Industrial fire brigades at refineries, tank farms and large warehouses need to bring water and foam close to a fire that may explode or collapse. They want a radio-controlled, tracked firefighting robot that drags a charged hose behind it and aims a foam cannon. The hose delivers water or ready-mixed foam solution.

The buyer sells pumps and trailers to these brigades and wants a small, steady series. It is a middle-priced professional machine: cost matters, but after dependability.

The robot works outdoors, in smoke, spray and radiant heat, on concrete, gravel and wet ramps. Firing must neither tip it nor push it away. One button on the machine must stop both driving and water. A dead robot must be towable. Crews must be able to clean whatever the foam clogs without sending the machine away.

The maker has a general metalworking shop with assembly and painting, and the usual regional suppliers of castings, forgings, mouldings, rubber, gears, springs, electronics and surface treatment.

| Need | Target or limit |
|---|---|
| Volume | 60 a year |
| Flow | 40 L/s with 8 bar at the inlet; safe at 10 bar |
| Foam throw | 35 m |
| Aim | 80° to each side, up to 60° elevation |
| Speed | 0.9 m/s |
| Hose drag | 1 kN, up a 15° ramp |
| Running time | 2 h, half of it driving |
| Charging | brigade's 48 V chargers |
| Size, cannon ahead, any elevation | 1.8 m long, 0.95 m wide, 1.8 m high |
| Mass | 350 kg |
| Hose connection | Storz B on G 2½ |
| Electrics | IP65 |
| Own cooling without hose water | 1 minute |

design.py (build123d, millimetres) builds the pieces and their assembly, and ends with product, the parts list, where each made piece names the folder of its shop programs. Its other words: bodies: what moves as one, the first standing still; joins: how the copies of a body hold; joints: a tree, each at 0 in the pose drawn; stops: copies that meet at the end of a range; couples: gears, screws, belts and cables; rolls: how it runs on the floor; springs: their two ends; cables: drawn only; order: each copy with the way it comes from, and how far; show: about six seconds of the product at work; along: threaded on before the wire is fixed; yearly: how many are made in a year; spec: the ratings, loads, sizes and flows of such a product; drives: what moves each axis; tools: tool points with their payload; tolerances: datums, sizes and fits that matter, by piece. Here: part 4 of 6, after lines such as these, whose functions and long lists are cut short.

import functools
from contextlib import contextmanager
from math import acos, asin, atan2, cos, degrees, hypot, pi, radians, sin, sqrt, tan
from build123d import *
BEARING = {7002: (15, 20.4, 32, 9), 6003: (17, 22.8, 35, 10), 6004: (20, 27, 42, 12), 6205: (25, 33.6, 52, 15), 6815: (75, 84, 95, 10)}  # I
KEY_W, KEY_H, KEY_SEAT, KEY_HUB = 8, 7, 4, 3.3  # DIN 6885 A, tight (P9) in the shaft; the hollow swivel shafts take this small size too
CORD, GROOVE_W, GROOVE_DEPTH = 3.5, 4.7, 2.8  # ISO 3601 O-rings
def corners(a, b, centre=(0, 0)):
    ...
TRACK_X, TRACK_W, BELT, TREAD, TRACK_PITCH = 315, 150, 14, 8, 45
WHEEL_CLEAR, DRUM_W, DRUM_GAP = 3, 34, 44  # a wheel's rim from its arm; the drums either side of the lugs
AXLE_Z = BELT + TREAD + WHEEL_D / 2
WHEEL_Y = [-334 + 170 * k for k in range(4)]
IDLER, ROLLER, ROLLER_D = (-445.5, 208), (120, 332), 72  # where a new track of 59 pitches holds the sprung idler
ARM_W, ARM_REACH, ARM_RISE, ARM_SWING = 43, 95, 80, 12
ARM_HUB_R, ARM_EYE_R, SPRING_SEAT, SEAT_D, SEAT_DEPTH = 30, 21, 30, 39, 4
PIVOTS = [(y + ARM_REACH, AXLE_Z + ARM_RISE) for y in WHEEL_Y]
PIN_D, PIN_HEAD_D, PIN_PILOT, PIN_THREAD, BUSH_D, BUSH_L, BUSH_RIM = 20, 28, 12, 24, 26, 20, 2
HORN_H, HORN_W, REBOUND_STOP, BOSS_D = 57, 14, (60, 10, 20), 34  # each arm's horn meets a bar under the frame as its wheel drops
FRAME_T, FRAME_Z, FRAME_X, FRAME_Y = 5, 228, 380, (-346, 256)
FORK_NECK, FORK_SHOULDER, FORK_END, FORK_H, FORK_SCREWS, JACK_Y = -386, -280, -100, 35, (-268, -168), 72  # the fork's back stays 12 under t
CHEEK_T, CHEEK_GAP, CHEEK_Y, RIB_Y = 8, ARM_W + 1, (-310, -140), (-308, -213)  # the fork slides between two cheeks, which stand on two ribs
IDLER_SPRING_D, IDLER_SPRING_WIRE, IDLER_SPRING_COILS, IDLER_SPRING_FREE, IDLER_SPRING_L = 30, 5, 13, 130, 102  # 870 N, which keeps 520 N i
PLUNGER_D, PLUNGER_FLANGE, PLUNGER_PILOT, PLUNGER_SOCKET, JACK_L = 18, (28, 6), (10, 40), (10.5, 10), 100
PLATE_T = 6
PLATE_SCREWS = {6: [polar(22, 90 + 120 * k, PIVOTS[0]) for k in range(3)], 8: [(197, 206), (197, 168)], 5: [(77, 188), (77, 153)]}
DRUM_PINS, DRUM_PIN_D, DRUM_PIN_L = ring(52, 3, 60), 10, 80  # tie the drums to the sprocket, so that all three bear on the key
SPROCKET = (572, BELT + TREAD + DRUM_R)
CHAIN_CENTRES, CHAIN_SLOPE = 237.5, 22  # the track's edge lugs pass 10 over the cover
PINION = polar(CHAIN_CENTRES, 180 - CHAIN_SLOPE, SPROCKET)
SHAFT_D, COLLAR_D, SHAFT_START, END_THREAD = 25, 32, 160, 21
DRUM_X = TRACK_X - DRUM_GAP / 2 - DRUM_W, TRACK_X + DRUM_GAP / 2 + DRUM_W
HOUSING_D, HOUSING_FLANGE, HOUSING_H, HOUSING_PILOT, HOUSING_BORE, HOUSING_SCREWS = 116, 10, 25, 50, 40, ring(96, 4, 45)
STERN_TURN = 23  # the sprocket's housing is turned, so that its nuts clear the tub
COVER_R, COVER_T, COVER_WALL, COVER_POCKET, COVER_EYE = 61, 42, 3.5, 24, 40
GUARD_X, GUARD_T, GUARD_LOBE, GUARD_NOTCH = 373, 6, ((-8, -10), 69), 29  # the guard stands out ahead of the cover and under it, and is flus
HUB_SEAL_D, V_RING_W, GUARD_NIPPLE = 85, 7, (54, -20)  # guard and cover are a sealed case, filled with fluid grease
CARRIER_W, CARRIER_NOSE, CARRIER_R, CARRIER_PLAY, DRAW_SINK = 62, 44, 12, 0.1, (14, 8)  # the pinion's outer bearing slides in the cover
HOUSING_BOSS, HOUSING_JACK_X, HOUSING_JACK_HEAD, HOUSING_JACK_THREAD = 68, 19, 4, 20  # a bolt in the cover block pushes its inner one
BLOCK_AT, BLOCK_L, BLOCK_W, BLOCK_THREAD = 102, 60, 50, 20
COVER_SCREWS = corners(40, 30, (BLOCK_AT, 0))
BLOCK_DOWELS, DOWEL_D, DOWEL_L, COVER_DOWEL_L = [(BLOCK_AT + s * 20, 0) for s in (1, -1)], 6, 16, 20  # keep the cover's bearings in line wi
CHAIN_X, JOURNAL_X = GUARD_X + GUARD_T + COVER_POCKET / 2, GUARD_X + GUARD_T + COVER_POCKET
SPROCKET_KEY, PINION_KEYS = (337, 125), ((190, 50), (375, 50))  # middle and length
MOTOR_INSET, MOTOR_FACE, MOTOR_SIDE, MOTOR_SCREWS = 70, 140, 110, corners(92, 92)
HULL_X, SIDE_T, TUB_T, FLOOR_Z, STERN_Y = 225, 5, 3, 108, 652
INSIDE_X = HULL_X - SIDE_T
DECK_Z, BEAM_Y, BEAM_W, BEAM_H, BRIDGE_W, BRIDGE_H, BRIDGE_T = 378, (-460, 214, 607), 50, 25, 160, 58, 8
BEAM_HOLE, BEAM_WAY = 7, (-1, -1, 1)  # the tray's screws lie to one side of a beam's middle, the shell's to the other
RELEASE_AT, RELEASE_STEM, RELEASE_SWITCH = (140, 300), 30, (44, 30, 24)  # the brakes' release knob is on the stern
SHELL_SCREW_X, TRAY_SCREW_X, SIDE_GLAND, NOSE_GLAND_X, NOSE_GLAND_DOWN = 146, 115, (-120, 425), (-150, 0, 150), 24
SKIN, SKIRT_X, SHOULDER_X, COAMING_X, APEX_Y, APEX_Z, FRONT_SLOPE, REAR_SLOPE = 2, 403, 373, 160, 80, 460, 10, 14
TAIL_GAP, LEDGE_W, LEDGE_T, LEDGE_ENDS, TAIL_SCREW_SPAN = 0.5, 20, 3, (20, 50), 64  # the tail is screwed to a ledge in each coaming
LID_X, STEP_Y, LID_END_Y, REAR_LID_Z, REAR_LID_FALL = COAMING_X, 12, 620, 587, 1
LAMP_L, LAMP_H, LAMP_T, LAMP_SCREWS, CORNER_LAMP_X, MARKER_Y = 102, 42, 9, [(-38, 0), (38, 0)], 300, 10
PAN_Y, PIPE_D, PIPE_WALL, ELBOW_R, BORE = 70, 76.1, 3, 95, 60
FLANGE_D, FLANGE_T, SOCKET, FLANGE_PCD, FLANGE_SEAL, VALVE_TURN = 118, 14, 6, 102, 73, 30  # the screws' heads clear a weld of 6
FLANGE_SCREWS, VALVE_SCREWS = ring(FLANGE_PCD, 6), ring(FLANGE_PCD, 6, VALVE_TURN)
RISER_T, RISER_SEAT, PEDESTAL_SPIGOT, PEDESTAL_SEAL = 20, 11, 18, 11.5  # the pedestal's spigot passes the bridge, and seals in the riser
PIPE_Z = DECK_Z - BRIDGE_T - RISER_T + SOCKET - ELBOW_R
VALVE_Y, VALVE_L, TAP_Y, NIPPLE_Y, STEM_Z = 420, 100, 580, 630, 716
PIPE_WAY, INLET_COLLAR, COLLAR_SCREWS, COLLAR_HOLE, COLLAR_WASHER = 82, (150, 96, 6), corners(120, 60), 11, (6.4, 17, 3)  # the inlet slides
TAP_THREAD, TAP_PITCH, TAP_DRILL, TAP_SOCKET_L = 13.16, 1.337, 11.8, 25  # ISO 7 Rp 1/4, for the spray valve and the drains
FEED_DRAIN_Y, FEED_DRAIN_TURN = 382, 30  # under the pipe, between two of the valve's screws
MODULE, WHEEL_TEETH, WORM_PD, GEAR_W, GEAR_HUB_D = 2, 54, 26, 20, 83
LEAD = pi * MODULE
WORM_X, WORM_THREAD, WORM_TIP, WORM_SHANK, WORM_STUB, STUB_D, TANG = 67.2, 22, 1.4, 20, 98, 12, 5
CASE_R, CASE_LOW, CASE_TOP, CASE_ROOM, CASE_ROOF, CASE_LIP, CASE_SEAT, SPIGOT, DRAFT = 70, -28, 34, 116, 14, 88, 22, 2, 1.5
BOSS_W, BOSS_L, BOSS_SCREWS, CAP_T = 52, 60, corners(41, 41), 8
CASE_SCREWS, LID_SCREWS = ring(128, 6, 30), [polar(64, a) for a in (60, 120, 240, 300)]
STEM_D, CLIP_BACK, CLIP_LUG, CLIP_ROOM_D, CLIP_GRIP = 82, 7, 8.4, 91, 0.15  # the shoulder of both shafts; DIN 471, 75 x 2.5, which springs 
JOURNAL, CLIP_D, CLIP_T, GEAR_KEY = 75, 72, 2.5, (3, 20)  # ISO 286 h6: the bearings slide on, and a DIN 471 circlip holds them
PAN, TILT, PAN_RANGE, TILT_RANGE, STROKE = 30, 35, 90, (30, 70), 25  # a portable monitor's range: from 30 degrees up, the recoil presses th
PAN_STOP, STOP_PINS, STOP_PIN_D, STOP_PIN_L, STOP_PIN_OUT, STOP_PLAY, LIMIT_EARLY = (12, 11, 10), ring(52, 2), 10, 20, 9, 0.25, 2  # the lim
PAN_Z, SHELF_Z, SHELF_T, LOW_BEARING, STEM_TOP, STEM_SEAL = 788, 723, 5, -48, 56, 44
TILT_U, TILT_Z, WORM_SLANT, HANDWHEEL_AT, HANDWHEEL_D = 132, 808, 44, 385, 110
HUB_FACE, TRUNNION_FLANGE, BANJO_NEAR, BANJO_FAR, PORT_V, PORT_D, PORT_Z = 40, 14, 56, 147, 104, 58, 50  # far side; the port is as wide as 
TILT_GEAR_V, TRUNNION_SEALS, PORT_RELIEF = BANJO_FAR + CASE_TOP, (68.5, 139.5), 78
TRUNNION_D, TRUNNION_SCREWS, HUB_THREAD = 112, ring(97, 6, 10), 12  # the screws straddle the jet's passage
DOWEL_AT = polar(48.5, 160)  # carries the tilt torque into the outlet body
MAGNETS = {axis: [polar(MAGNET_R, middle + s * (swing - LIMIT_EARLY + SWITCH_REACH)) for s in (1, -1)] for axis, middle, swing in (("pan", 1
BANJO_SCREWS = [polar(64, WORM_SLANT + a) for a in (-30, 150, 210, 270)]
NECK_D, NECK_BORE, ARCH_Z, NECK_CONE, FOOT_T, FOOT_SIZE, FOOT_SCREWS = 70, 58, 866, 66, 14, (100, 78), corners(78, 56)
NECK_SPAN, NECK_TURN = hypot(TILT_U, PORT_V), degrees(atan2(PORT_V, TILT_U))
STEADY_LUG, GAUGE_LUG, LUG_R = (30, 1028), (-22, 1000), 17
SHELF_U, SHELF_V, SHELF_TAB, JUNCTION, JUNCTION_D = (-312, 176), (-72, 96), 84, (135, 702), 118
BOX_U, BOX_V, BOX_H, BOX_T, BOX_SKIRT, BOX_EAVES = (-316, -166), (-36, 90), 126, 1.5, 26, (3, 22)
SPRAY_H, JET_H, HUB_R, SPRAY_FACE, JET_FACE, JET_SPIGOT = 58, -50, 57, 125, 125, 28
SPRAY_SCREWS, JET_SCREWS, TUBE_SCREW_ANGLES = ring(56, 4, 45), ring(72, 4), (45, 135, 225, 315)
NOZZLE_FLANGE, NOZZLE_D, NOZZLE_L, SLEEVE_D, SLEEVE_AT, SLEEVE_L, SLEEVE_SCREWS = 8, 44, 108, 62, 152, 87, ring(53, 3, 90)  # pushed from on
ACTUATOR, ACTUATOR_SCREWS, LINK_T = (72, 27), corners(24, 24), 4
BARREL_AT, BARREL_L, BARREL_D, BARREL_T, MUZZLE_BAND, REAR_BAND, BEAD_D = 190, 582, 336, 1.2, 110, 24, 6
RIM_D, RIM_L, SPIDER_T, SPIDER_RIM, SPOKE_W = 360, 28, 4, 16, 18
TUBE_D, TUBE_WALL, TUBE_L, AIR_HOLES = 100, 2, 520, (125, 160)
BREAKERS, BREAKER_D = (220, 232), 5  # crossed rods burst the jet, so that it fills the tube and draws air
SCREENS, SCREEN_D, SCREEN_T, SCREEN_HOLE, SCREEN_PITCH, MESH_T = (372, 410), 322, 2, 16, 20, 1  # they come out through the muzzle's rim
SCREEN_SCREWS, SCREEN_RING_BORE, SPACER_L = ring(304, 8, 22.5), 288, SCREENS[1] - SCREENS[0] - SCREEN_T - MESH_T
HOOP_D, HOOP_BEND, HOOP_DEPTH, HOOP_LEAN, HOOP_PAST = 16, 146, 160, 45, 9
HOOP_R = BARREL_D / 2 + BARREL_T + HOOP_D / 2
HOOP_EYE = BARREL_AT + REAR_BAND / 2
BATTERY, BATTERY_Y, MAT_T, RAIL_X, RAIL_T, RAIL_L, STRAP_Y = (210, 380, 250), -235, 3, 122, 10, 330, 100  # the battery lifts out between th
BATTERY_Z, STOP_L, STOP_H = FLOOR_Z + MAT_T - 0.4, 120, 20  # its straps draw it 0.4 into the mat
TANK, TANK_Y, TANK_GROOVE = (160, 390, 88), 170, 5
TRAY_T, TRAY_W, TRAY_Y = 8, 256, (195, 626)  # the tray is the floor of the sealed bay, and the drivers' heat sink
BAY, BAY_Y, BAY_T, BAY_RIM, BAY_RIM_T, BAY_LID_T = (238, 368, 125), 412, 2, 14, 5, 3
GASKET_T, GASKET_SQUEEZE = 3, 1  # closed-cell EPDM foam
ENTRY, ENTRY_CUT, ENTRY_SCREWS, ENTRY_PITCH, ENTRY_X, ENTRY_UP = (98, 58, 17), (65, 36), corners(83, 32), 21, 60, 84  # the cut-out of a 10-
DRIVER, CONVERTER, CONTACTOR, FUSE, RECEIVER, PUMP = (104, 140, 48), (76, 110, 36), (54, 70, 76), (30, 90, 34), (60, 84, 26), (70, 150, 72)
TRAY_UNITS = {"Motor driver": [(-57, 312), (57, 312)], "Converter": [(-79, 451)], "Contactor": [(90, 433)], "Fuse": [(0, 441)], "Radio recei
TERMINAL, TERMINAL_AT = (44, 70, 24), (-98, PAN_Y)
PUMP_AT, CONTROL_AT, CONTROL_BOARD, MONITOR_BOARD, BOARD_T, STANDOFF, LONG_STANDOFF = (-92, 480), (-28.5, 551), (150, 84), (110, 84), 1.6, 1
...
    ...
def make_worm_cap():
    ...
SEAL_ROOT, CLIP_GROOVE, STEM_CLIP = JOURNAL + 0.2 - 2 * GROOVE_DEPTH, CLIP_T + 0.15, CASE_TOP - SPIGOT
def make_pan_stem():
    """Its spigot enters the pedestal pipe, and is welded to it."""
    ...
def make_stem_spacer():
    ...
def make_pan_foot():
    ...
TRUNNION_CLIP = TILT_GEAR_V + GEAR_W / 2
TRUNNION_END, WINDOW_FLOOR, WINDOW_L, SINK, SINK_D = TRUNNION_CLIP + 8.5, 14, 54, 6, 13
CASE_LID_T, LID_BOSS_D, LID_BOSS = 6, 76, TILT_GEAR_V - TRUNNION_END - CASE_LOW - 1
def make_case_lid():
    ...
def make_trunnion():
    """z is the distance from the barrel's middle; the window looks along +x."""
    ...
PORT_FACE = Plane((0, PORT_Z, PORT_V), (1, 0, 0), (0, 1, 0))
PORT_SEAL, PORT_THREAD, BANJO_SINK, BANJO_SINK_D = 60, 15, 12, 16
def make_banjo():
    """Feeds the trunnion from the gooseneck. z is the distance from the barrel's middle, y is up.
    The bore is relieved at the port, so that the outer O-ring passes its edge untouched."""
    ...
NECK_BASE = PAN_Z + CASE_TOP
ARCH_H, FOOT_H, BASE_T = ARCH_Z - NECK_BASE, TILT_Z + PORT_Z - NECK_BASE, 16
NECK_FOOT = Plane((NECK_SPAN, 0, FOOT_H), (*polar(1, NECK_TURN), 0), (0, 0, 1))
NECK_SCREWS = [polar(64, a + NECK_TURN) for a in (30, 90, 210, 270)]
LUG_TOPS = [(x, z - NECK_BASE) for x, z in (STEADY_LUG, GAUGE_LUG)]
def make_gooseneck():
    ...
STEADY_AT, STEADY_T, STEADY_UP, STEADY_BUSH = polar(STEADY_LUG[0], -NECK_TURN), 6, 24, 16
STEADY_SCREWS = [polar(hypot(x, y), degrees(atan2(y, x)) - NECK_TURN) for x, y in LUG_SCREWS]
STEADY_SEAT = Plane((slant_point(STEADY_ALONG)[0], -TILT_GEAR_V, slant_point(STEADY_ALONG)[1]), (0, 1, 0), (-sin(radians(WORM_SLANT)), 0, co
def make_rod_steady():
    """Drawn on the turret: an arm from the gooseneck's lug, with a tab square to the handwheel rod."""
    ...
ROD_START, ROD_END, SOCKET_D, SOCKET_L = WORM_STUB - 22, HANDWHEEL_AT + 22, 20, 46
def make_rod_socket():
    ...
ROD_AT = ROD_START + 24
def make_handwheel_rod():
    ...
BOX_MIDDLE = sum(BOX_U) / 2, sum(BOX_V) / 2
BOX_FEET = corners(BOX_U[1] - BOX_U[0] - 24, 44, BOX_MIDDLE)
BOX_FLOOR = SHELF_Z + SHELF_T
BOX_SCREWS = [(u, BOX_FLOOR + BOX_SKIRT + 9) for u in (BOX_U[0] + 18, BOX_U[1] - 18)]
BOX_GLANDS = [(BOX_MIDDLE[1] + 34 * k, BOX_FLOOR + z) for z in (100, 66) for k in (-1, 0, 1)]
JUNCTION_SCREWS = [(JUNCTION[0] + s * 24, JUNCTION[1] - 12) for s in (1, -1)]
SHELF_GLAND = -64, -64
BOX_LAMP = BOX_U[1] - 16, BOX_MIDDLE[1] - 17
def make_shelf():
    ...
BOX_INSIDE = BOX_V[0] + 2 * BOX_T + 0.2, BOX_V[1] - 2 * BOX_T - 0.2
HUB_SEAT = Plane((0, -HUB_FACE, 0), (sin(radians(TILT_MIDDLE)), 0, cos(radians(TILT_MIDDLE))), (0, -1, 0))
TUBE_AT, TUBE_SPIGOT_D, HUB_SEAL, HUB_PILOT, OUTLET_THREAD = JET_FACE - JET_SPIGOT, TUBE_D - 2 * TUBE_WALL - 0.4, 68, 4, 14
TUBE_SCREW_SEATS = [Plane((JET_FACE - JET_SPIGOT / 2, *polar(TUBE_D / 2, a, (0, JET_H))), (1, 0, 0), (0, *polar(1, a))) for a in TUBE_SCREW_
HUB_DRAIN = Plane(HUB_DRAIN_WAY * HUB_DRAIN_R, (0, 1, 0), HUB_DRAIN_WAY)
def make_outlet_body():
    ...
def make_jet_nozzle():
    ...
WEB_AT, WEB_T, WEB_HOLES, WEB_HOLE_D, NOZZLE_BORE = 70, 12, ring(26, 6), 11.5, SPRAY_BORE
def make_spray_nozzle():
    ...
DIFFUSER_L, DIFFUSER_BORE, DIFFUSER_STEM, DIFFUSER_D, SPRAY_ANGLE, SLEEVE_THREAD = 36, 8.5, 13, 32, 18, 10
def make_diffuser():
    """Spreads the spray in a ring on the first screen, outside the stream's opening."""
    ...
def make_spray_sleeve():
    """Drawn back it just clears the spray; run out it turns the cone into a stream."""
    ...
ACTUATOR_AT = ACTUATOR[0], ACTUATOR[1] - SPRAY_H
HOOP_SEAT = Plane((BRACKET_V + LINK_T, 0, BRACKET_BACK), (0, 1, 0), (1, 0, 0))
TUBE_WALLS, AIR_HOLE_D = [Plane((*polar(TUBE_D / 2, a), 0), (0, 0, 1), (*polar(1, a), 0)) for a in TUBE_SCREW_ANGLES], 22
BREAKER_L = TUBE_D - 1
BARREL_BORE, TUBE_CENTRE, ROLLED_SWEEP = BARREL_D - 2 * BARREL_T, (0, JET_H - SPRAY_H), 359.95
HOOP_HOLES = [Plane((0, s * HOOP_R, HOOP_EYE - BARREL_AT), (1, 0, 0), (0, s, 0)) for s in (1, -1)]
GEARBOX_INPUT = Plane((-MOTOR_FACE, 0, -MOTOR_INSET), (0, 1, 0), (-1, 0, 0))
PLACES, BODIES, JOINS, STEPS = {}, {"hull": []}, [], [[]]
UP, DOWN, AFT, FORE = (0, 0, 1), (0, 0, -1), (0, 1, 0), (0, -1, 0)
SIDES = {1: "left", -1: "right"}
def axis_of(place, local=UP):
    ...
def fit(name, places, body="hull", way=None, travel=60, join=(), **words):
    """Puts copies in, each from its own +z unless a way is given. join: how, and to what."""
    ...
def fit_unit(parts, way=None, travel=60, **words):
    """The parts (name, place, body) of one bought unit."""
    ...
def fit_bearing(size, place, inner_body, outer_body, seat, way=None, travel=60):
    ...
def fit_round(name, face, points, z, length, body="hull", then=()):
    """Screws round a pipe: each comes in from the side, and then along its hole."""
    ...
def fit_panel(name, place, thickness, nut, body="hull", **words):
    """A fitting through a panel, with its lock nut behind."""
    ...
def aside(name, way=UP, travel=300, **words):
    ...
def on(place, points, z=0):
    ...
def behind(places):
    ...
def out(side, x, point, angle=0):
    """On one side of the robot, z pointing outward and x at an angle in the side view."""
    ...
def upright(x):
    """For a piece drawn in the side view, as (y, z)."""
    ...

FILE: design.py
def key_on(shaft, d, middle):
    return shaft * frame((d / 2 - KEY_SEAT, 0, middle), (1, 0, 0), (0, 0, 1))


FLIP, HOME = Rot(180, 0, 0), Location()

# The hull is welded first
tub = fit("Tub", HOME)
fit("Clinch nut M6", behind(on(STERN, COLLAR_SCREWS, -TUB_T) + on(HATCH_SEAT, HATCH_SCREWS, -TUB_T)), travel=30, join=("press", tub))
hull_sides = {s: fit("Hull side", upright(s * (HULL_X - SIDE_T / 2) - SIDE_T / 2), way=(s, 0, 0), join=("weld", tub)) for s in SIDES}
fit("Floor rail", [Pos(s * RAIL_X, BATTERY_Y, FLOOR_Z) for s in SIDES], travel=450, join=("weld", tub))
fit("Battery stop", [Pos(0, BATTERY_Y + s * (BATTERY[1] + RAIL_T + 2) / 2, FLOOR_Z) for s in SIDES], travel=450, join=("weld", tub))
fit("Tank rail", [Pos(s * TANK_RAIL_X, TANK_Y, FLOOR_Z) for s in SIDES], travel=450, join=("weld", tub))
fit("Bridge", Pos(0, PAN_Y, DECK_Z), travel=220, join=("weld", *hull_sides.values()))
for k, (y, way) in enumerate(zip(BEAM_Y, BEAM_WAY), 1):
    with aside(f"beam {k}", UP, 220):
        beam = fit("Beam", Pos(0, y, DECK_Z) * Rot(0, 0, 90 - 90 * way), join=("weld", *hull_sides.values()))
        fit("Clinch nut M6", behind(on(level(DECK_Z - TUB_T), [p for p in SHELL_SCREWS + TRAY_SCREWS if abs(p[1] - y) == BEAM_HOLE])), travel=30, join=("press", beam))
guides, rebounds = {}, {}
for s, side in SIDES.items():
    fit("Pivot boss", [out(s, HULL_X, p) for p in PIVOTS], join=("weld", hull_sides[s]))  # bosses and frame are welded on mandrels, which keep them in line
    with aside(f"{side} track frame", (s, 0, 0), 200):
        carrier = fit(f"{side.title()} track frame", HOME)
        guides[s] = fit("Spring guide", [Pos(s * TRACK_X, y, FRAME_Z) * FLIP for y in WHEEL_Y], travel=110, join=("weld", carrier))
        fit("Jack lug", frame((s * TRACK_X, JACK_Y + RAIL_T, FRAME_Z + FRAME_T), FORE, (1, 0, 0)), way=UP, join=("weld", carrier))
        fit("Fork cheek", [out(s, x, (sum(CHEEK_Y) / 2, FORK_Z)) for x in CHEEK_X], way=UP, join=("weld", carrier))  # pinned in line on a spacer
        rebounds[s] = fit("Rebound stop", [Pos(s * TRACK_X, y - ARM_EYE_R - REBOUND_STOP[1] / 2, FRAME_Z) * FLIP for y, _ in PIVOTS], join=("weld", carrier))
        ribs = fit("Frame rib", [frame((s * HULL_X, y + FRAME_T * (s > 0), FRAME_Z), (0, -s, 0), (s, 0, 0)) for y in RIB_Y], way=DOWN, travel=100, join=("weld", carrier))
        fit("Clinch nut M6", behind([out(s, FRAME_X, p) for p in PLATE_SCREWS[6]]), travel=20, join=("press", carrier))
        fit("Weld nut M8", behind([out(s, FRAME_X, p) for p in PLATE_SCREWS[8]]), travel=20, join=("weld", carrier))
    JOINS += [[piece, hull_sides[s], "weld"] for piece in (carrier, *ribs)]  # MIG fillets throughout

# Shafts, gearboxes, sprockets and chains
drive = {}
for s, side in SIDES.items():
    pinion, sprocket, rotor = f"{side} pinion", f"{side} sprocket", f"{side} rotor"
    link = lambda x: out(s, x, PINION, -CHAIN_SLOPE)
    turning = {pinion: out(s, 0, PINION, PINION_ANGLE), sprocket: out(s, 0, SPROCKET, SPROCKET_ANGLE)}
    shafts = {}
    for body, centre in ((pinion, PINION), (sprocket, SPROCKET)):
        housing = fit("Bearing housing", out(s, HULL_X, centre, STERN_TURN * (body == sprocket)))
        inner = fit_bearing(6205, out(s, HULL_X + HOUSING_FLANGE, centre), body, "hull", housing)
        shafts[body] = fit("Pinion shaft" if body == pinion else "Sprocket shaft", turning[body], body, travel=150, join=("press", inner))
        if body == pinion:  # from inside, over a sleeve, once the anvil has left the inner ring
            fit("Shaft seal", out(s, HULL_X, centre), way=(-s, 0, 0), travel=80, join=("press", housing))
    fit("Gearbox key", key_on(turning[pinion], SHAFT_D, PINION_KEYS[0][0]), pinion, travel=12, join=("press", shafts[pinion]))
    box = out(s, INSIDE_X, PINION)
    motor = box * GEARBOX_INPUT.location
    _, output, sun = fit_unit([("Gearbox", box, "hull"), ("Gearbox output", turning[pinion] * Pos(0, 0, INSIDE_X), pinion), ("Gearbox input", motor, rotor)], path=[[-s * 64, 0, 0], [0, 40, 0], [0, 0, 420]])
    JOINS.append([output, shafts[pinion], "press"])  # it slides on over the key, and the gearbox's own bearings keep it there
    fit("Gearbox screw", on(out(s, HULL_X + HOUSING_FLANGE, PINION), HOUSING_SCREWS))
    fit("Housing screw", [out(s, HULL_X + HOUSING_FLANGE, p) for p in STERN_BOLTS])
    fit("Housing nut", behind([out(s, INSIDE_X, p) for p in STERN_BOLTS]), travel=30)
    with aside(f"{side} cover block", (s, 0, 0), 60):
        block = fit("Cover block", link(HULL_X))
        fit("Dowel", behind(on(link(INSIDE_X + DOWEL_L), BLOCK_DOWELS)), travel=20, join=("press", block))
        fit("Cover dowel", on(link(GUARD_X - DOWEL_L / 2), BLOCK_DOWELS), travel=20, join=("press", block))
        fit("Housing jack", link(HULL_X) * HOUSING_JACK_SEAT.offset(BLOCK_AT - BLOCK_L / 2 - HOUSING_BOSS / 2 - HOUSING_JACK_HEAD).location, travel=20)
    fit("Block screw", behind(on(link(INSIDE_X), COVER_SCREWS)))
    fit("Sprocket key", key_on(turning[sprocket], SHAFT_D, SPROCKET_KEY[0]), sprocket, travel=12, join=("press", shafts[sprocket]))
    fit("Pinion key", key_on(turning[pinion], SHAFT_D, PINION_KEYS[1][0]), pinion, travel=12, join=("press", shafts[pinion]))
    with aside(sprocket, (s, 0, 0), 170):
        teeth = fit("Sprocket", turning[sprocket] * Pos(0, 0, DRUM_X[0] + DRUM_W), sprocket)
        fit("Drum pin", on(turning[sprocket], DRUM_PINS, TRACK_X - DRUM_PIN_L / 2), sprocket, travel=90, join=("press", teeth))
        drum = fit("Sprocket drum", turning[sprocket] * Pos(0, 0, DRUM_X[0]), sprocket, (-s, 0, 0))
        fit("Sprocket drum", turning[sprocket] * Pos(0, 0, DRUM_X[1]) * FLIP, sprocket, (s, 0, 0))
    with aside(f"{side} chain guard", (s, 0, 0), 90):
        small = fit("Chain pinion", turning[pinion], pinion)
        guard = fit("Chain guard", plate := out(1, s * (GUARD_X + GUARD_T / 2) - GUARD_T / 2, PINION, -CHAIN_SLOPE), way=(-s, 0, 0))
        fit("V-ring", out(s, GUARD_X, PINION), pinion, (-s, 0, 0), join=("press", small))
        fit("Hub seal", out(s, GUARD_X, SPROCKET), join=("press", guard))
        fit("Grease nipple", frame((s * GUARD_X, *tuple((plate * Pos(*GUARD_NIPPLE)).position)[1:]), (-s, 0, 0)), travel=12)
    large = fit("Chain wheel", turning[sprocket], sprocket)
    chain = fit("Chain", upright(s * CHAIN_X), in_place="wound")  # closed by its connecting link; it runs round, but is listed with the hull
    with aside(f"{side} chain cover", (s, 0, 0), 60):
        cover = fit("Chain cover", case := link(GUARD_X + GUARD_T))
        fit("Chain gasket", case * Pos(0, 0, -GASKET_SQUEEZE), way=(-s, 0, 0), join=("glue", cover))
        fit_bearing(6205, out(s, JOURNAL_X, SPROCKET), sprocket, "hull", cover, (-s, 0, 0))
        with aside(f"{side} carrier", (-s, 0, 0), 60):
            fit_bearing(6205, out(s, JOURNAL_X, PINION), pinion, "hull", fit("Bearing carrier", link(JOURNAL_X)))
        fit("Draw screw", case * DRAW_SEAT.offset(-DRAW_SINK[1]).location, travel=35)  # with the gearbox's screws slack, it and the housing's jack move the pinion's two bearings forward alike
    fit("Cover screw", on(case, COVER_SCREWS, COVER_T - COVER_SINK))
    for body, place in turning.items():  # with these screws out, the cover slides off by hand
        fit("End washer", place * Pos(0, 0, JOURNAL_X + BEARING[6205][3]), body, travel=20)
        fit("End screw", place * Pos(0, 0, JOURNAL_X + BEARING[6205][3] + 2.5), body, travel=25)
    fit("Eye cap", on(case, COVER_EYES, COVER_T), travel=20, join=("press", cover))
    drive[s] = dict(output=output, sun=sun, small=small, large=large, chain=chain, drum=drum, motor=motor)


def wheel_pair(middle, holder, holder_body, body):
    """Two wheels on a live axle, in two bearings."""
    ends = [middle, middle * FLIP]
    first = fit_bearing(6004, ends[0] * Pos(0, 0, AXLE_MIDDLE), body, holder_body, holder)
    axle = fit("Axle", ends[1], body, travel=100, join=("press", first))
    JOINS.append([fit_bearing(6004, ends[1] * Pos(0, 0, AXLE_MIDDLE), body, holder_body, holder), axle, "press"])
    wheels = fit("Wheel", [end * Pos(0, 0, ARM_W / 2) for end in ends], body)
    fit("Axle nut", [end * Pos(0, 0, AXLE_END) for end in ends], body, travel=25)
    return wheels


# Idlers, road wheels, top rollers, tracks and side plates
stations_of, tracks, idlers, rollers, tensioners = {}, {}, {}, {}, {}
for s, side in SIDES.items():
    middle = lambda point: upright(s * TRACK_X) * Pos(*point)
    with aside(f"{side} idler", FORE, 400):
        fork = fit("Idler fork", middle(IDLER), f"{side} fork")
        idlers[s] = wheel_pair(middle(IDLER), fork, f"{side} fork", f"{side} idler")[0]
        fork_rollers = fit("Fork roller", [middle((y, FORK_Z)) * turn * Pos(0, 0, 1) for y in FORK_SCREWS for turn in (HOME, FLIP)], travel=30)
    fit("Fork screw", [out(s, CHEEK_X[1] + CHEEK_T, (y, FORK_Z)) for y in FORK_SCREWS], travel=90)
    fit("Fork nut", behind([out(s, CHEEK_X[0], (y, FORK_Z)) for y in FORK_SCREWS]), travel=20)
    seat = frame((s * TRACK_X, FORK_END + IDLER_SPRING_L, FORK_Z), FORE)
    with aside(f"{side} plunger", path=[[0, PLUNGER_PILOT[1], 0], [0, 0, 40], [s * 200, 0, 0]]):
        tensioners[s] = dict(fork=fork, roller=fork_rollers[0], plunger=fit("Idler plunger", seat), spring=fit("Idler spring", seat, travel=150))
    fit("Jack nut", frame((s * TRACK_X, JACK_Y + RAIL_T, FORK_Z), AFT))
    fit("Jack bolt", seat * FLIP * Pos(0, 0, PLUNGER_FLANGE[1] - PLUNGER_SOCKET[1] + JACK_L), travel=JACK_L + 10)  # screwed in once the track is on, until the plunger's shoulder is 8 from the fork; reached with the side plate off
    for k, (y, pivot) in enumerate(zip(WHEEL_Y, PIVOTS), 1):
        arm_body, wheel_body = f"{side} arm {k}", f"{side} wheel {k}"
        spring = fit("Spring", Pos(s * TRACK_X, y, AXLE_Z + SPRING_SEAT), way=DOWN, travel=200)
        with aside(arm_body, DOWN, 200):
            arm = fit("Swing arm", middle((y, AXLE_Z)), arm_body)
            fit("Pivot bush", [middle(pivot) * turn * Pos(0, 0, ARM_W / 2) for turn in (HOME, FLIP)], arm_body, travel=30, join=("press", arm))
            wheels = wheel_pair(middle((y, AXLE_Z)), arm, arm_body, wheel_body)
        fit("Pivot pin", out(s, HULL_X + BOSS_H - PIN_PILOT, pivot), travel=170)
        stations_of[s, k] = dict(arm=arm, spring=spring, wheel=wheels[0], guide=guides[s][k - 1], rebound=rebounds[s][k - 1], y=y, pivot=pivot)
    fit("Roller axle", out(s, HULL_X, ROLLER))
    fit("Roller nut", out(s, INSIDE_X, ROLLER) * FLIP, path=[[-s * 30, 0, 0], [0, 0, -40], [0, -200, 0], [0, 0, 300]])
    with aside(f"{side} roller", (s, 0, 0), 150):
        rollers[s] = roller = fit("Top roller", out(s, TRACK_X, ROLLER), f"{side} roller")
        for turn in (HOME, FLIP):
            fit_bearing(6003, out(s, TRACK_X, ROLLER) * turn * Pos(0, 0, ROLLER_L / 2 - BEARING[6003][3]), "hull", f"{side} roller", roller)
    fit("Fork washer", out(s, DRUM_X[1], ROLLER))
    fit("Roller screw", out(s, DRUM_X[1] + 2, ROLLER))
    tracks[s] = fit("Track", upright(s * TRACK_X), in_place="wound")  # hooked over sprocket, roller and road wheels, and last over the idler, which frees 57 of it when right back; it runs round, but is listed with the hull
    fit("Side plate", upright(s * (FRAME_X + FRAME_T + PLATE_T / 2) - PLATE_T / 2), way=(s, 0, 0))
    for size, points in PLATE_SCREWS.items():
        fit(f"Plate screw M{size}", [out(s, FRAME_X + FRAME_T + PLATE_T, p) for p in points])


def flange_seal(flange):
    fit("Flange O-ring", flange * Pos(0, 0, GROOVE_DEPTH / 2), way=axis_of(flange, DOWN), travel=20)


# Waterway, TIG welded. Only the riser is held fast: inlet and valve slide to it, and the collar's screws are tightened last
fit("Inlet collar", STERN.location)
fit("Collar washer", on(STERN, COLLAR_SCREWS, INLET_COLLAR[2]), travel=20)
fit("Collar screw", on(STERN, COLLAR_SCREWS, INLET_COLLAR[2] + COLLAR_WASHER[2]), travel=20)
riser_top, feed_end = Pos(0, PAN_Y, DECK_Z - BRIDGE_T) * FLIP, frame((0, VALVE_Y, PIPE_Z), FORE, (1, 0, 0))
valve, inlet_end, nipple = (frame((0, y, PIPE_Z), AFT, (1, 0, 0)) for y in (VALVE_Y, VALVE_Y + VALVE_L, NIPPLE_Y))
tapping = frame((-PIPE_D / 2 + 4, TAP_Y, PIPE_Z), (-1, 0, 0), (0, 0, 1))
feed_drain = Pos(0, FEED_DRAIN_Y, PIPE_Z) * Rot(0, 180 - FEED_DRAIN_TURN, 0) * Pos(0, 0, PIPE_D / 2 - 4)
with aside("inlet", turn={"at": (0, VALVE_Y, PIPE_Z), "axis": AFT, "angle": -90}, path=[[0, -140, 0], [0, 0, 320]]):  # it goes in with the actuator upward
    inlet = fit("Inlet pipe", frame((0, VALVE_Y + VALVE_L + SEATED, PIPE_Z), AFT, (-1, 0, 0)))
    fit("Weld socket", tapping, join=("weld", inlet))
    fit("Inlet nipple", nipple, join=("weld", inlet))
    fit("Pipe flange", inlet_end * Rot(0, 0, VALVE_TURN), way=FORE, join=("weld", inlet))
    flange_seal(inlet_end)
    fit_unit([("Main valve", valve, "hull"), ("Valve ball", valve, "valve ball")], FORE)
    fit("Valve screw", on(inlet_end, VALVE_SCREWS, FLANGE_T), travel=200)
with aside("riser", path=[[0, -3, 0], [0, 0, -56], [0, -440, 0], [0, 0, 450]]):
    elbow = fit("Elbow", Pos(0, PAN_Y, PIPE_Z + ELBOW_R))
    fit("Riser flange", riser_top, way=UP, join=("weld", elbow))
    feed = fit("Feed pipe", frame((0, PAN_Y + ELBOW_R, PIPE_Z), AFT, axis_of(feed_drain)), join=("weld", elbow))
    fit("Pipe flange", feed_end * Rot(0, 0, VALVE_TURN), way=AFT, join=("weld", feed))
    fit("Weld socket", feed_drain, join=("weld", feed))
    fit("Drain valve", feed_drain * Pos(0, 0, TAP_SOCKET_L), travel=15)  # empties pedestal and riser into the drained hull, once the main valve has shut
    flange_seal(feed_end)
fit_round("Valve screw", feed_end, VALVE_SCREWS, FLANGE_T, 27, then=[[0, 0, 300]])
fit("Hose coupling", nipple * Pos(0, 0, NIPPLE_L - 26))
fit_panel("Brake release", RELEASE_SEAT.location, TUB_T, "Lock nut M16", path=[[0, -100, 0], [0, 0, 300]])
release_switch = RELEASE_SEAT.location * Pos(0, 0, -RELEASE_STEM)
fit("Release switch", release_switch, path=[[0, -90, 0], [0, 0, 300]])
fit("Spray valve", tapping * Pos(0, 0, TAP_SOCKET_L), path=[[-15, 0, 0], [0, -60, 0], [0, 0, 300]])
fit("Stern hatch", HATCH_SEAT.location, travel=120)
fit("Lid screw", on(HATCH_SEAT, HATCH_SCREWS, SKIN), travel=16)
fit("Spray tank", Pos(0, TANK_Y, FLOOR_Z), path=[[0, 0, STOP_H + 1], [0, -390, 0], [0, 0, 450]])
fit("Tank strap", Pos(0, TANK_Y, FLOOR_Z + RAIL_T), path=[[0, 0, 8], [0, -390, 0], [0, 0, 450]])
fit("Strap screw", [Pos(s * TANK_RAIL_X, TANK_Y, FLOOR_Z + RAIL_T + SKIN) for s in SIDES], travel=20)

# Motors, battery and electrics
for s, side in SIDES.items():
    motor = drive[s]["motor"]
    drive[s]["stator"], drive[s]["rotor"], *_ = fit_unit([("Drive motor", motor, "hull"), ("Drive rotor", motor, f"{side} rotor"), ("Drive brake", motor, "hull"), ("Drive encoder", motor, "hull")], path=[[0, -275, 0], [0, 0, 400]])
    JOINS.append([drive[s]["rotor"], drive[s]["sun"], "press"])  # held by the clamping hub inside the gearbox
    fit("Motor screw", on(motor, MOTOR_SCREWS, 12), path=[[0, -320, 0], [0, 0, 400]])
fit("Battery mat", Pos(0, BATTERY_Y, FLOOR_Z), travel=450, join=("glue", tub))
fit("Battery", Pos(0, BATTERY_Y, BATTERY_Z), travel=450)
fit("Battery strap", [Pos(0, BATTERY_Y + s * STRAP_Y, FLOOR_Z + RAIL_T) for s in SIDES], travel=450)
fit("Strap screw", on(Pos(0, BATTERY_Y, FLOOR_Z + RAIL_T + SKIN), corners(2 * RAIL_X, 2 * STRAP_Y)), travel=20)


def fit_board(name, size, face, sheet, thickness, body, post="Stand-off", height=STANDOFF):
    """A board on four clinched stand-offs; face is the top of the sheet."""
    fit(post, on(face, board_holes(size), -thickness), body, axis_of(face, DOWN), height + 8, ("press", sheet))
    fit(name, face * Pos(0, 0, height - thickness), body, travel=150)
    fit("Board screw", on(face, board_holes(size), height - thickness + BOARD_T), body, travel=20)


tray_top = Pos(0, 0, DECK_Z + TRAY_T)
bay = tray_top * Pos(0, BAY_Y)
bay_lid = bay * Pos(0, 0, BAY[2] + BAY_RIM_T + GASKET_T - GASKET_SQUEEZE)
with aside("electrics", UP, 350):  # the bay is TIG welded; threadlocker seals the screws in its floor and walls
    tray = fit("Tray", Pos(0, 0, DECK_Z))
    walls = []
    for place in (bay, bay * Rot(0, 0, 180)):
        walls.append(fit("Bay wall", place, travel=150, join=("weld", tray, *walls)))
        fit("Clinch nut M5", behind(on(place * BAY_END.location, ENTRY_NUTS, -BAY_T)), travel=10, join=("press", walls[-1]))
    fit("Bay rim", bay * Pos(0, 0, BAY[2]), join=("weld", *walls))
    for name, spots in TRAY_UNITS.items():
        fit(name, on(tray_top, spots), travel=150)
        fit("Unit screw", on(tray_top, [hole for spot in spots for hole in ears(UNIT_SIZE[name], spot)], 5), travel=150)
    fit_board("Control board", CONTROL_BOARD, tray_top * Pos(*CONTROL_AT), tray, TRAY_T, "hull", "Long stand-off", LONG_STANDOFF)
    for place in (bay, bay * Rot(0, 0, 180)):
        fit("Cable entry", on(place * BAY_END.location, ENTRIES), travel=40)
        fit("Entry screw", on(place * BAY_END.location, ENTRY_NUTS, ENTRY[2]), travel=30)
    pump = Pos(*PUMP_AT, DECK_Z) * Rot(0, 180, 0)
    fit("Spray pump", pump)
    fit("Unit screw", on(pump, ears(PUMP), 5), travel=20)
fit("Tray screw", on(tray_top, TRAY_SCREWS), travel=180)
with aside("bay lid", UP, 100):
    fit("Bay gasket", bay_lid * Pos(0, 0, -GASKET_T), way=DOWN, join=("glue", fit("Bay lid", bay_lid)))
fit("Bay screw", on(bay_lid, BAY_SCREWS, BAY_LID_T), travel=20)
fit("Lamp terminal", Pos(*TERMINAL_AT, DECK_Z))
fit("Unit screw", on(Pos(0, 0, DECK_Z), ears(TERMINAL, TERMINAL_AT), 5), travel=20)
for place in on(NOSE_PLATE, [(x, 0) for x in NOSE_GLAND_X]):
    fit_panel("Gland", place, TUB_T, "Lock nut M16")
for s in SIDES:
    fit_panel("Gland", out(s, HULL_X, SIDE_GLAND), SIDE_T, "Lock nut M16")

# The shell is TIG welded and ground, painted, and lowered on with its lamps
with aside("shell", UP, 600):
    hood = fit("Hood", HOME)
    shell = {}
    for s, side in SIDES.items():
        front = fit(f"{side.title()} front fender", HOME, way=(s, 0, 0), join=("weld", hood))
        with aside(f"{side} coaming", (-s, 0, 0), 60):
            coaming = fit(f"{side.title()} coaming", HOME, join=("weld", front))
            fit("Clinch nut M6", [out(s, COAMING_X - SKIN, p) * FLIP for p in LID_SCREW_AT], travel=20, join=("press", coaming))
            ledge = fit("Tail ledge", Pos(s * LEDGE_X, 0, 0), way=(-s, 0, 0), join=("weld", coaming))
            fit("Clinch nut M6", behind(on(Pos(s * LEDGE_X, 0, 0) * TAIL_BACK.location, LEDGE_NUTS, -SKIN - LEDGE_T)), travel=20, join=("press", ledge))
        rear = fit(f"{side.title()} rear fender", HOME, way=(s, 0, 0), join=("weld", coaming, front))
        fit("Fender end", both_sides(FENDER_END)[s < 0], way=AFT, join=("weld", rear))
        shell[s] = front
    fit("Nose band", HOME, way=FORE, join=("weld", hood, *shell.values()))
    for s in SIDES:
        fit("Hood corner", both_sides(CORNER_PANEL)[s < 0], way=(s * 0.6, -0.6, 0.5), join=("weld", hood, shell[s]))
    for seat in CORNER_LAMPS + MARKERS:
        fit_unit([("Lamp", seat.location, "hull"), ("Lamp lens", seat.location, "hull")])
        fit("Lamp screw", behind(on(seat, LAMP_SCREWS, -SKIN)), travel=12)
    JOINS.append([*fit_unit([("Light bar", HOME, "hull"), ("Light bar reflector", HOME, "hull")], tuple(BAR_SEAT.z_dir)), "glue"])  # bought as one sealed lamp
    fit("Light bar screw", behind(on(BAR_SEAT, BAR_FEET, -SKIN)), travel=16)
    fit_panel("Ranger", RANGER.location, SKIN, "Lock nut M22")
    fit_panel("Harness socket", HARNESS_SEAT.location, SKIN, "Lock nut M22")
fit("Deck screw", on(level(DECK_Z + SKIN), SHELL_SCREWS), travel=20)

# The tail is held a hand's breadth off while its leads are laid in. With it off, the rear cable entries and the tray's rear screws lie open
with aside("tail", AFT, 120):
    fit("Tail", HOME)
    for name, (face, x, hole) in TAIL_FITTINGS.items():
        fit_panel(name, face.location * Pos(x, 0), SKIN, f"Lock nut M{int(hole)}")
fit("Lid screw", on(TAIL_BACK, TAIL_SCREWS), travel=16)

# The monitor
TURRET = Pos(0, PAN_Y, 0) * Rot(0, 0, -90 - PAN)
BARREL = TURRET * Pos(TILT_U, 0, TILT_Z) * Rot(0, -TILT, 0)
PAN_CASE, STEM = TURRET * Pos(0, 0, PAN_Z), Pos(0, PAN_Y, PAN_Z)
TILT_CASE = TURRET * frame((TILT_U, -TILT_GEAR_V, TILT_Z), (0, 1, 0), (-cos(radians(WORM_SLANT)), 0, -sin(radians(WORM_SLANT))))
BANJO = TURRET * frame((TILT_U, 0, TILT_Z), (0, -1, 0), (1, 0, 0))
TRUNNION = BARREL * frame((0, 0, 0), HUB_SEAT.z_dir, HUB_SEAT.x_dir)
NECK = TURRET * Pos(0, 0, NECK_BASE) * Rot(0, 0, -NECK_TURN)


def along(x, y=0, z=0):
    """On the barrel, z toward the muzzle and y upward."""
    return BARREL * frame((x, y, z), (1, 0, 0), (0, 1, 0))


def pin_across(place, z, body, *into):
    fit("Spring pin", place * frame((-10, 0, z), (1, 0, 0)), body, travel=30, join=("press", *into))


def fit_wheel(axis, place, body):
    with aside(f"{body} worm wheel", axis_of(place, UP if body == "hull" else DOWN), 90):
        wheel = fit("Worm wheel", place, body)
        fit("Magnet", on(place, MAGNETS[axis], -GEAR_W / 2), body, axis_of(place, DOWN), 10, ("glue", wheel))
    return wheel


def fit_worm(axis, case, housing, wheel, hand):
    """Worm, bearings, gearmotor and cap of one swivel; hand is the end of the case that has the handwheel."""
    body, step_angle = f"{axis} worm", 360 / WHEEL_TEETH
    x, y, _ = axis_of(case.inverse() * wheel, (1, 0, 0))
    off = (degrees(atan2(y, x)) - 180 + step_angle / 2) % step_angle - step_angle / 2
    middle = case * frame((-WORM_X, 0, 0), (0, hand, 0), (-1, 0, 0))
    turned = middle * Rot(0, 0, hand * off * WHEEL_TEETH)
    worm = fit("Worm", turned, body, travel=130, lead=round(LEAD, 4), at=tuple(middle.position))
    for end in (middle, middle * FLIP):
        JOINS.append([fit_bearing(7002, end * Pos(0, 0, WORM_END - BEARING[7002][3]), body, "turret", housing), worm, "press"])
    cap, motor = middle * Pos(0, 0, BOSS_L), middle * FLIP * Pos(0, 0, BOSS_L)
    lid = fit("Worm cap", cap, "turret")
    fit("Worm seal", cap * Pos(0, 0, 1), "turret", join=("press", lid))
    gearmotor = fit_unit([(f"{axis.title()} motor", motor, "turret"), (f"{axis.title()} motor shaft", turned * FLIP * Pos(0, 0, BOSS_L), body)], travel=30)
    fit("Boss screw", on(cap, BOSS_SCREWS, CAP_T) + on(motor, BOSS_SCREWS, CAP_T), "turret", travel=18)
    fit("Reference switch", case * SWITCH_SEAT.location, "turret", travel=35)
    fit("Grease nipple", case * NIPPLE_SEAT.location, "turret", travel=12)
    return dict(worm=worm, motor=gearmotor, line=turned)


pedestal_foot = Pos(0, PAN_Y, DECK_Z)

with aside("pan swivel", UP, 260):
    pedestal = fit("Pedestal pipe", pedestal_foot * Pos(0, 0, SEATED))
    flange = fit("Pedestal flange", pedestal_foot, way=DOWN, join=("weld", pedestal))
    stem = fit("Pan stem", STEM, join=("weld", pedestal))
    pan_stop = fit("Pan stop", frame((0, PAN_Y + STEM_D / 2, SHELF_Z + SHELF_T - PAN_STOP[2] / 2 - 0.5), AFT, (1, 0, 0)), join=("weld", stem))
    fit("Swivel O-ring", pedestal_foot * Pos(0, 0, -PEDESTAL_SEAL - GROOVE_W / 2), way=DOWN, travel=20, join=("press", flange))  # stretched into its groove
    with aside("shelf", UP, 180):
        shelf = fit("Shelf", TURRET, "turret")
        fit_panel("Gland", TURRET * Pos(*SHELF_GLAND, SHELF_Z) * FLIP, SHELF_T, "Lock nut M16", "turret")
    foot = fit("Pan foot", PAN_CASE, "turret", travel=130)
    fit_bearing(6815, STEM * Pos(0, 0, LOW_BEARING), "hull", "turret", foot, travel=120)
    fit("Stem spacer", STEM * Pos(0, 0, LOW_BEARING + BEARING[6815][3]), travel=110)
    fit("Wheel key", key_on(STEM, JOURNAL, GEAR_KEY[0]), travel=12, join=("press", stem))
    pan_wheel = fit_wheel("pan", STEM, "hull")
    case = fit("Swivel case", PAN_CASE, "turret", travel=100)
    _, outer = fit_unit([(f"Pan bearing {name} ring", STEM * Pos(0, 0, CASE_SEAT), body) for name, body in (("inner", "hull"), ("outer", "turret"))])  # it takes the water's thrust, 4.4 kN at 10 bar
    JOINS.append([outer, case, "press"])
    fit("Circlip", STEM * Pos(0, 0, STEM_CLIP), join=("clamp", stem), in_place="opened")
    fit("Swivel O-ring", STEM * Pos(0, 0, STEM_SEAL + GROOVE_W / 2), travel=20, join=("press", stem))  # stretched into its groove
    fit("Foot screw", behind(on(TURRET, LID_SCREWS, SHELF_Z)), "turret", travel=50)
    pan = fit_worm("pan", PAN_CASE, case, STEM, -1)
    handwheel = fit("Handwheel", pan["line"] * Pos(0, 0, ROD_START), "pan worm", travel=30)
    pin_across(pan["line"], WORM_PIN, "pan worm", pan["worm"], handwheel)
    junction = TURRET * frame((JUNCTION[0], SHELF_V[1] + SHELF_T, JUNCTION[1]), (0, 1, 0), (1, 0, 0))
    fit("Junction box", junction, "turret")
    fit("Shelf screw", [TURRET * frame((u, SHELF_V[1], z), (0, -1, 0)) for u, z in JUNCTION_SCREWS], "turret", travel=16)
fit_round("Flange screw", pedestal_foot, FLANGE_SCREWS, FLANGE_T, 37, then=[[0, 0, 50], [0, -330, 0], [0, 0, 430]])

# The deck covers slide on and off under the monitor
with aside("front cover", path=[[0, 0, 20], [0, -760, 0]]):
    lid = fit("Front cover", HOME)
    fit("Cover nose", HOME, way=FORE, join=("weld", lid))
    fit("Cover step", frame((0, STEP_Y + SKIN, 0), FORE, (1, 0, 0)), way=AFT, join=("weld", lid))
    fit_panel("Spray head", FRONT_SPRAY.location, SKIN, "Lock nut M12")
with aside("rear cover", path=[[0, 0, 56], [0, 720, 0]]):
    lid = fit("Rear cover", HOME)
    fit("Cover end", frame((0, LID_END_Y + SKIN, 0), FORE, (1, 0, 0)), way=AFT, join=("weld", lid))
fit("Lid screw", [out(s, LID_X + SKIN, p) for s in SIDES for p in LID_SCREW_AT], travel=16)
fit("Pedestal collar", PEDESTAL_SEAT.location, in_place="opened", join=("glue", lid))
fit("Harness plug", HARNESS_SEAT.location * Pos(0, 0, 3), travel=20)

with aside("tilt swivel", axis_of(TURRET, (1, 0, 0)), 200):
    outlet = fit("Outlet body", BARREL, "barrel")
    fit("Drain valve", BARREL * HUB_DRAIN.location, "barrel", travel=15)  # empties hub, trunnion and nozzles, whatever the tilt
    fit("Hub O-ring", BARREL * HUB_SEAT.offset(-GROOVE_DEPTH / 2).location, "barrel", travel=20)
    fit("Dowel", TRUNNION * Pos(*DOWEL_AT, HUB_FACE - DOWEL_L / 2), "barrel", travel=20, join=("press", outlet))
    trunnion = fit("Trunnion", TRUNNION, "barrel")
    fit("Trunnion screw", on(TRUNNION, TRUNNION_SCREWS, HUB_FACE + TRUNNION_FLANGE - SINK), "barrel", travel=20)
    JOINS.append([fit_bearing(6815, TRUNNION * Pos(0, 0, BANJO_NEAR), "barrel", "turret", None, travel=150), trunnion, "press"])  # a push fit, kept on the shoulder by its balls
    near_ring = BODIES["turret"][-1]
    fit("Swivel O-ring", [TRUNNION * Pos(0, 0, z + GROOVE_W / 2) for z in TRUNNION_SEALS], "barrel", travel=140, join=("press", trunnion))  # stretched into their grooves
    with aside("banjo", axis_of(TRUNNION), 150):
        case = fit("Swivel case", TILT_CASE, "turret")
        JOINS.append([fit_bearing(6815, TILT_CASE * Pos(0, 0, CASE_SEAT), "barrel", "turret", case), trunnion, "press"])  # a push fit, kept against the wheel by its balls
        JOINS.append([near_ring, fit("Banjo", BANJO, "turret", axis_of(TILT_CASE)), "press"])
        fit("Banjo screw", behind(on(BANJO, BANJO_SCREWS, BANJO_NEAR + BANJO_SINK)), "turret", travel=100)
    gear = TRUNNION * Pos(0, 0, TILT_GEAR_V) * FLIP
    fit("Wheel key", key_on(gear, JOURNAL, GEAR_KEY[0]), "barrel", path=[[6 * v for v in axis_of(gear, (1, 0, 0))], [70 * v for v in axis_of(TRUNNION)]], join=("press", trunnion))
    tilt_wheel = fit_wheel("tilt", gear, "barrel")
    fit("Circlip", TRUNNION * Pos(0, 0, TRUNNION_CLIP), "barrel", join=("clamp", trunnion), in_place="opened")
    stop_pins = fit("Stop pin", on(TRUNNION, STOP_PINS, TRUNNION_END + STOP_PIN_OUT - STOP_PIN_L), "barrel", travel=30, join=("press", trunnion))
    case_lid = fit("Case lid", TILT_CASE * Pos(0, 0, CASE_LOW), "turret", axis_of(TRUNNION))
    fit("Case lid screw", behind(on(TILT_CASE, LID_SCREWS, CASE_LOW - CASE_LID_T)), "turret", travel=20)
    tilt = fit_worm("tilt", TILT_CASE, case, gear, 1)
    fit("Port O-ring", BANJO * PORT_FACE.offset(-GROOVE_DEPTH / 2).location, "turret", travel=20)
port = NECK * NECK_FOOT.location
fit("Port stud", on(port, FOOT_SCREWS, FOOT_T + 8), "turret", travel=40)
fit("Gooseneck", NECK, "turret", travel=120)
for place in on(NECK, NECK_SCREWS, BASE_T):
    fit("Neck screw", place, "turret", travel=26)
fit_round("Port nut", port, FOOT_SCREWS, FOOT_T, 8.3, "turret")
fit("Pressure transmitter", NECK * Pos(LUG_TOPS[1][0], 0, LUG_TOPS[1][1]), "turret", travel=15)
with aside("rod steady", UP, 40):
    steady = fit("Rod steady", TURRET, "turret")
    fit("Rod bush", TURRET * STEADY_SEAT.location, "turret", travel=20, join=("press", steady))
fit("Steady screw", on(TURRET, STEADY_SCREWS, STEADY_LUG[1] + STEADY_T), "turret", travel=24)
line = tilt["line"]
socket = fit("Rod socket", line * Pos(0, 0, ROD_START), "tilt worm", travel=30)
pin_across(line, WORM_PIN, "tilt worm", tilt["worm"], socket)
spindle = fit("Handwheel rod", line * Pos(0, 0, ROD_AT), "tilt worm", travel=200)
pin_across(line, ROD_AT + 10, "tilt worm", spindle, socket)
handwheel = fit("Handwheel", line * Pos(0, 0, HANDWHEEL_AT), "tilt worm", travel=30)
pin_across(line, ROD_END - 10, "tilt worm", spindle, handwheel)

with aside("control box", UP, 200):
    base = fit("Box base", TURRET, "turret")
    for s, v in zip((1, -1), BOX_INSIDE):
        side = fit("Box side", TURRET * frame((BOX_MIDDLE[0], v, BOX_FLOOR), (0, -s, 0), (s, 0, 0)), "turret", join=("weld", base))
        fit("Clinch nut M4", [TURRET * frame((u, v, z), (0, s, 0)) for u, z in BOX_SCREWS], "turret", travel=10, join=("press", side))
    fit_board("Monitor board", MONITOR_BOARD, TURRET * Pos(*BOX_MIDDLE, BOX_FLOOR + BOX_T), base, BOX_T, "turret")
    for v, z in BOX_GLANDS:
        fit_panel("Gland", TURRET * frame((BOX_U[1], v, z), (1, 0, 0), (0, 1, 0)), BOX_T, "Lock nut M16", "turret")
fit("Box foot screw", on(TURRET, BOX_FEET, BOX_FLOOR + BOX_T), "turret", travel=12)
with aside("box cover", UP, 140):
    fit("Box gasket", TURRET * Pos(*BOX_MIDDLE, BOX_FLOOR + BOX_H - BOX_T - GASKET_T), "turret", DOWN, 110, ("glue", fit("Box cover", TURRET, "turret")))
    fit_panel("Pilot lamp", TURRET * Pos(*BOX_LAMP, BOX_FLOOR + BOX_H), BOX_T, "Lock nut M8", "turret")
fit("Lamp screw", [TURRET * frame((u, v, z), (0, s, 0)) for s, v in zip((-1, 1), BOX_V) for u, z in BOX_SCREWS], "turret", travel=12)

# Nozzles and barrel
jet, spray = along(JET_FACE, 0, JET_H), along(SPRAY_FACE, 0, SPRAY_H)
fit("Jet O-ring", jet * Pos(0, 0, -GROOVE_DEPTH / 2), "barrel", travel=20)
fit("Jet nozzle", jet, "barrel")
fit("Jet screw", on(jet, JET_SCREWS, NOZZLE_FLANGE), "barrel", travel=20)
fit("Spray O-ring", spray * Pos(0, 0, -GROOVE_DEPTH / 2), "barrel", travel=20)
fit("Spray nozzle", spray, "barrel")
fit("Diffuser", spray * Pos(0, 0, WEB_AT + WEB_T), "barrel")
fit("Diffuser screw", spray * Pos(0, 0, WEB_AT + WEB_T + DIFFUSER_L), "barrel")
bracket = spray * Pos(0, 0, NOZZLE_FLANGE)
with aside("actuator", axis_of(spray), 320):
    fit("Actuator bracket", bracket, "barrel")
    actuator = fit_unit([("Spray actuator", bracket * Pos(*ACTUATOR_AT), "barrel"), ("Actuator rod", bracket * Pos(*ACTUATOR_AT), "sleeve")], axis_of(spray, DOWN))
    fit("Link screw", on(bracket * Pos(*ACTUATOR_AT), ACTUATOR_SCREWS, LINK_T), "barrel", travel=15)
fit("Spray screw", on(bracket, SPRAY_SCREWS, LINK_T), "barrel", travel=25)
link = along(SLEEVE_AT - LINK_T, 0, SPRAY_H)
with aside("sleeve", axis_of(spray), 120):
    fit("Sleeve link", link, "sleeve")
    fit("Spray sleeve", link * Pos(0, 0, LINK_T), "sleeve")
    fit("Link screw", [link * Pos(x, y) * FLIP for x, y in SLEEVE_SCREWS], "sleeve", travel=15)
fit("Deck screw", link * Pos(*ACTUATOR_AT, LINK_T), "sleeve", travel=15)
barrel = along(BARREL_AT, 0, SPRAY_H)
with aside("barrel", axis_of(barrel), 200):  # TIG welded, then polished
    shell = fit("Barrel", barrel, "barrel")
    fit("Barrel bead", barrel * Pos(0, 0, BARREL_L - MUZZLE_BAND - BEAD_D / 2), "barrel", travel=150, join=("weld", shell))
    fit("Muzzle band", barrel * Pos(0, 0, BARREL_L - MUZZLE_BAND), "barrel", travel=150, join=("weld", shell))
    fit("Barrel bead", barrel * Pos(0, 0, REAR_BAND + BEAD_D / 2), "barrel", axis_of(barrel, DOWN), join=("weld", shell))
    fit("Rear band", barrel, "barrel", axis_of(barrel, DOWN), join=("weld", shell))
    holder = fit("Screen ring", barrel * Pos(0, 0, SCREENS[0] - MESH_T - SPIDER_T), "barrel", travel=250, join=("weld", shell))
    fit("Weld nut", [barrel * seat.offset(BARREL_BORE / 2 - HOOP_R - 0.2).location * FLIP for seat in HOOP_HOLES], "barrel", axis_of(barrel, DOWN), 40, ("weld", shell))
    spider = fit("Spider", barrel, "barrel", axis_of(barrel, DOWN), join=("weld", shell))
    with aside("jet tube", axis_of(barrel, DOWN), 540):
        tube = fit("Jet tube", along(TUBE_AT, 0, JET_H), "barrel", join=("weld", spider, holder))
        for wall, z in zip(TUBE_WALLS, BREAKERS):
            fit("Jet breaker", along(TUBE_AT, 0, JET_H) * wall.location * Pos(z, 0, -(TUBE_D + BREAKER_L) / 2), "barrel", travel=110, join=("weld", tube))
    fit("Muzzle rim", barrel * Pos(0, 0, BARREL_L), "barrel", join=("glue", shell))
for k, z in enumerate(SCREENS):  # they come out the same way, to be cleaned or renewed
    if k:
        fit("Screen spacer", on(barrel, SCREEN_SCREWS, z - MESH_T - SPACER_L), "barrel", travel=250)
    with aside(f"screen {k + 1}", axis_of(barrel), 250):
        screen = fit("Foam screen", barrel * Pos(0, 0, z), "barrel")
        fit("Foam mesh", barrel * Pos(0, 0, z - MESH_T), "barrel", axis_of(barrel, DOWN), join=("weld", screen))
fit("Screen screw", on(barrel, SCREEN_SCREWS, SCREENS[-1] + SCREEN_T), "barrel", travel=250)
fit("Tube screw", [BARREL * seat.location for seat in TUBE_SCREW_SEATS], "barrel", travel=13)
hoop = along(HOOP_EYE, 0, SPRAY_H) * Rot(0, 90 - HOOP_LEAN, 0)
fit("Hoop", hoop, "barrel", axis_of(BARREL, (0, 1, 0)), 200)
fit("Hoop screw", [barrel * seat.offset(HOOP_D / 2).location for seat in HOOP_HOLES], "barrel", travel=28)
fit("Stay screw", bracket * HOOP_SEAT.offset(HOOP_D).location, "barrel", travel=34)
fit("Hoop nut", bracket * HOOP_SEAT.offset(-LINK_T).location * FLIP, "barrel", path=[axis_of(bracket, move) for move in ((-11, 0, 0), (0, 24, -40), (250, 0, 0))])


def placed(name, shape):
    return [place * shape for place in PLACES[name]]


if __name__ == "__main__":
    assembly = Compound(children=[
        *placed("Tub", make_tub()),  # Tub
        *placed("Hull side", make_hull_side()),  # Hull side
        *placed("Floor rail", make_floor_rail()),  # Floor rail
        *placed("Battery stop", make_battery_stop()),  # Battery stop
        *placed("Tank rail", make_tank_rail()),  # Tank rail
        *placed("Bridge", make_bridge()),  # Bridge
        *placed("Beam", make_beam()),  # Beam
        *placed("Left track frame", make_track_frame(1)),  # Left track frame
        *placed("Right track frame", make_track_frame(-1)),  # Right track frame
        *placed("Frame rib", make_frame_rib()),  # Frame rib
        *placed("Pivot boss", make_pivot_boss()),  # Pivot boss
        *placed("Spring guide", make_spring_guide()),  # Spring guide
        *placed("Jack lug", make_jack_lug()),  # Jack lug
        *placed("Wheel", make_wheel()),  # Wheel
        *placed("Axle", make_axle()),  # Axle
        *placed("Swing arm", make_swing_arm()),  # Swing arm
        *placed("Idler fork", make_idler_fork()),  # Idler fork
        *placed("Pivot pin", make_pivot_pin()),  # Pivot pin
        *placed("Spring", make_spring()),  # Spring
        *placed("Top roller", make_top_roller()),  # Top roller
        *placed("Roller axle", make_roller_axle()),  # Roller axle
        *placed("Side plate", make_side_plate()),  # Side plate
        *placed("Sprocket", make_sprocket()),  # Sprocket
        *placed("Sprocket drum", make_sprocket_drum()),  # Sprocket drum
        *placed("Sprocket shaft", make_sprocket_shaft()),  # Sprocket shaft
        *placed("Pinion shaft", make_pinion_shaft()),  # Pinion shaft
        *placed("Bearing housing", make_bearing_housing()),  # Bearing housing
        *placed("Cover block", make_cover_block()),  # Cover block
        *placed("Chain guard", make_chain_guard()),  # Chain guard
        *placed("Chain cover", make_chain_cover()),  # Chain cover
        *placed("Nose band", make_nose_band()),  # Nose band
        *placed("Hood", make_hood()),  # Hood
        *placed("Hood corner", make_hood_corner()),  # Hood corner
        *placed("Fender end", make_fender_end()),  # Fender end
        *placed("Tail", make_tail()),  # Tail
        *placed("Left front fender", make_front_fender(1)),  # Left front fender
        *placed("Right front fender", make_front_fender(-1)),  # Right front fender
        *placed("Left rear fender", make_rear_fender(1)),  # Left rear fender
        *placed("Right rear fender", make_rear_fender(-1)),  # Right rear fender
        *placed("Left coaming", make_coaming(1)),  # Left coaming
        *placed("Right coaming", make_coaming(-1)),  # Right coaming
        *placed("Front cover", make_front_cover()),  # Front cover
        *placed("Cover nose", make_cover_nose()),  # Cover nose
        *placed("Cover step", make_cover_step()),  # Cover step
        *placed("Rear cover", make_rear_cover()),  # Rear cover
        *placed("Cover end", make_cover_end()),  # Cover end
        *placed("Pedestal collar", make_pedestal_collar()),  # Pedestal collar
        *placed("Battery mat", make_battery_mat()),  # Battery mat
        *placed("Pipe flange", make_pipe_flange()),  # Pipe flange
        *placed("Riser flange", make_riser_flange()),  # Riser flange
        *placed("Pedestal flange", make_pedestal_flange()),  # Pedestal flange
        *placed("Pedestal pipe", make_pedestal_pipe()),  # Pedestal pipe
        *placed("Feed pipe", make_feed_pipe()),  # Feed pipe
        *placed("Inlet pipe", make_inlet_pipe()),  # Inlet pipe
        *placed("Inlet nipple", make_inlet_nipple()),  # Inlet nipple
        *placed("Battery strap", make_battery_strap()),  # Battery strap
        *placed("Tank strap", make_tank_strap()),  # Tank strap
        *placed("Tray", make_tray()),  # Tray
        *placed("Control board", make_control_board()),  # Control board
        *placed("Monitor board", make_monitor_board()),  # Monitor board
        *placed("Swivel case", make_swivel_case()),  # Swivel case
        *placed("Gooseneck", make_gooseneck()),  # Gooseneck
        *placed("Outlet body", make_outlet_body()),  # Outlet body
        *placed("Worm wheel", make_worm_wheel()),  # Worm wheel
        *placed("Worm", make_worm()),  # Worm
        *placed("Worm cap", make_worm_cap()),  # Worm cap
        *placed("Case lid", make_case_lid()),  # Case lid
        *placed("Banjo", make_banjo()),  # Banjo
        *placed("Pan stem", make_pan_stem()),  # Pan stem
        *placed("Trunnion", make_trunnion()),  # Trunnion
        *placed("Stem spacer", make_stem_spacer()),  # Stem spacer
        *placed("Pan foot", make_pan_foot()),  # Pan foot
        *placed("Rod socket", make_rod_socket()),  # Rod socket
        *placed("Jet nozzle", make_jet_nozzle()),  # Jet nozzle
        *placed("Spray nozzle", make_spray_nozzle()),  # Spray nozzle
        *placed("Diffuser", make_diffuser()),  # Diffuser
        *placed("Spray sleeve", make_spray_sleeve()),  # Spray sleeve
        *placed("Rod steady", make_rod_steady()),  # Rod steady
        *placed("Handwheel rod", make_handwheel_rod()),  # Handwheel rod
        *placed("Shelf", make_shelf()),  # Shelf
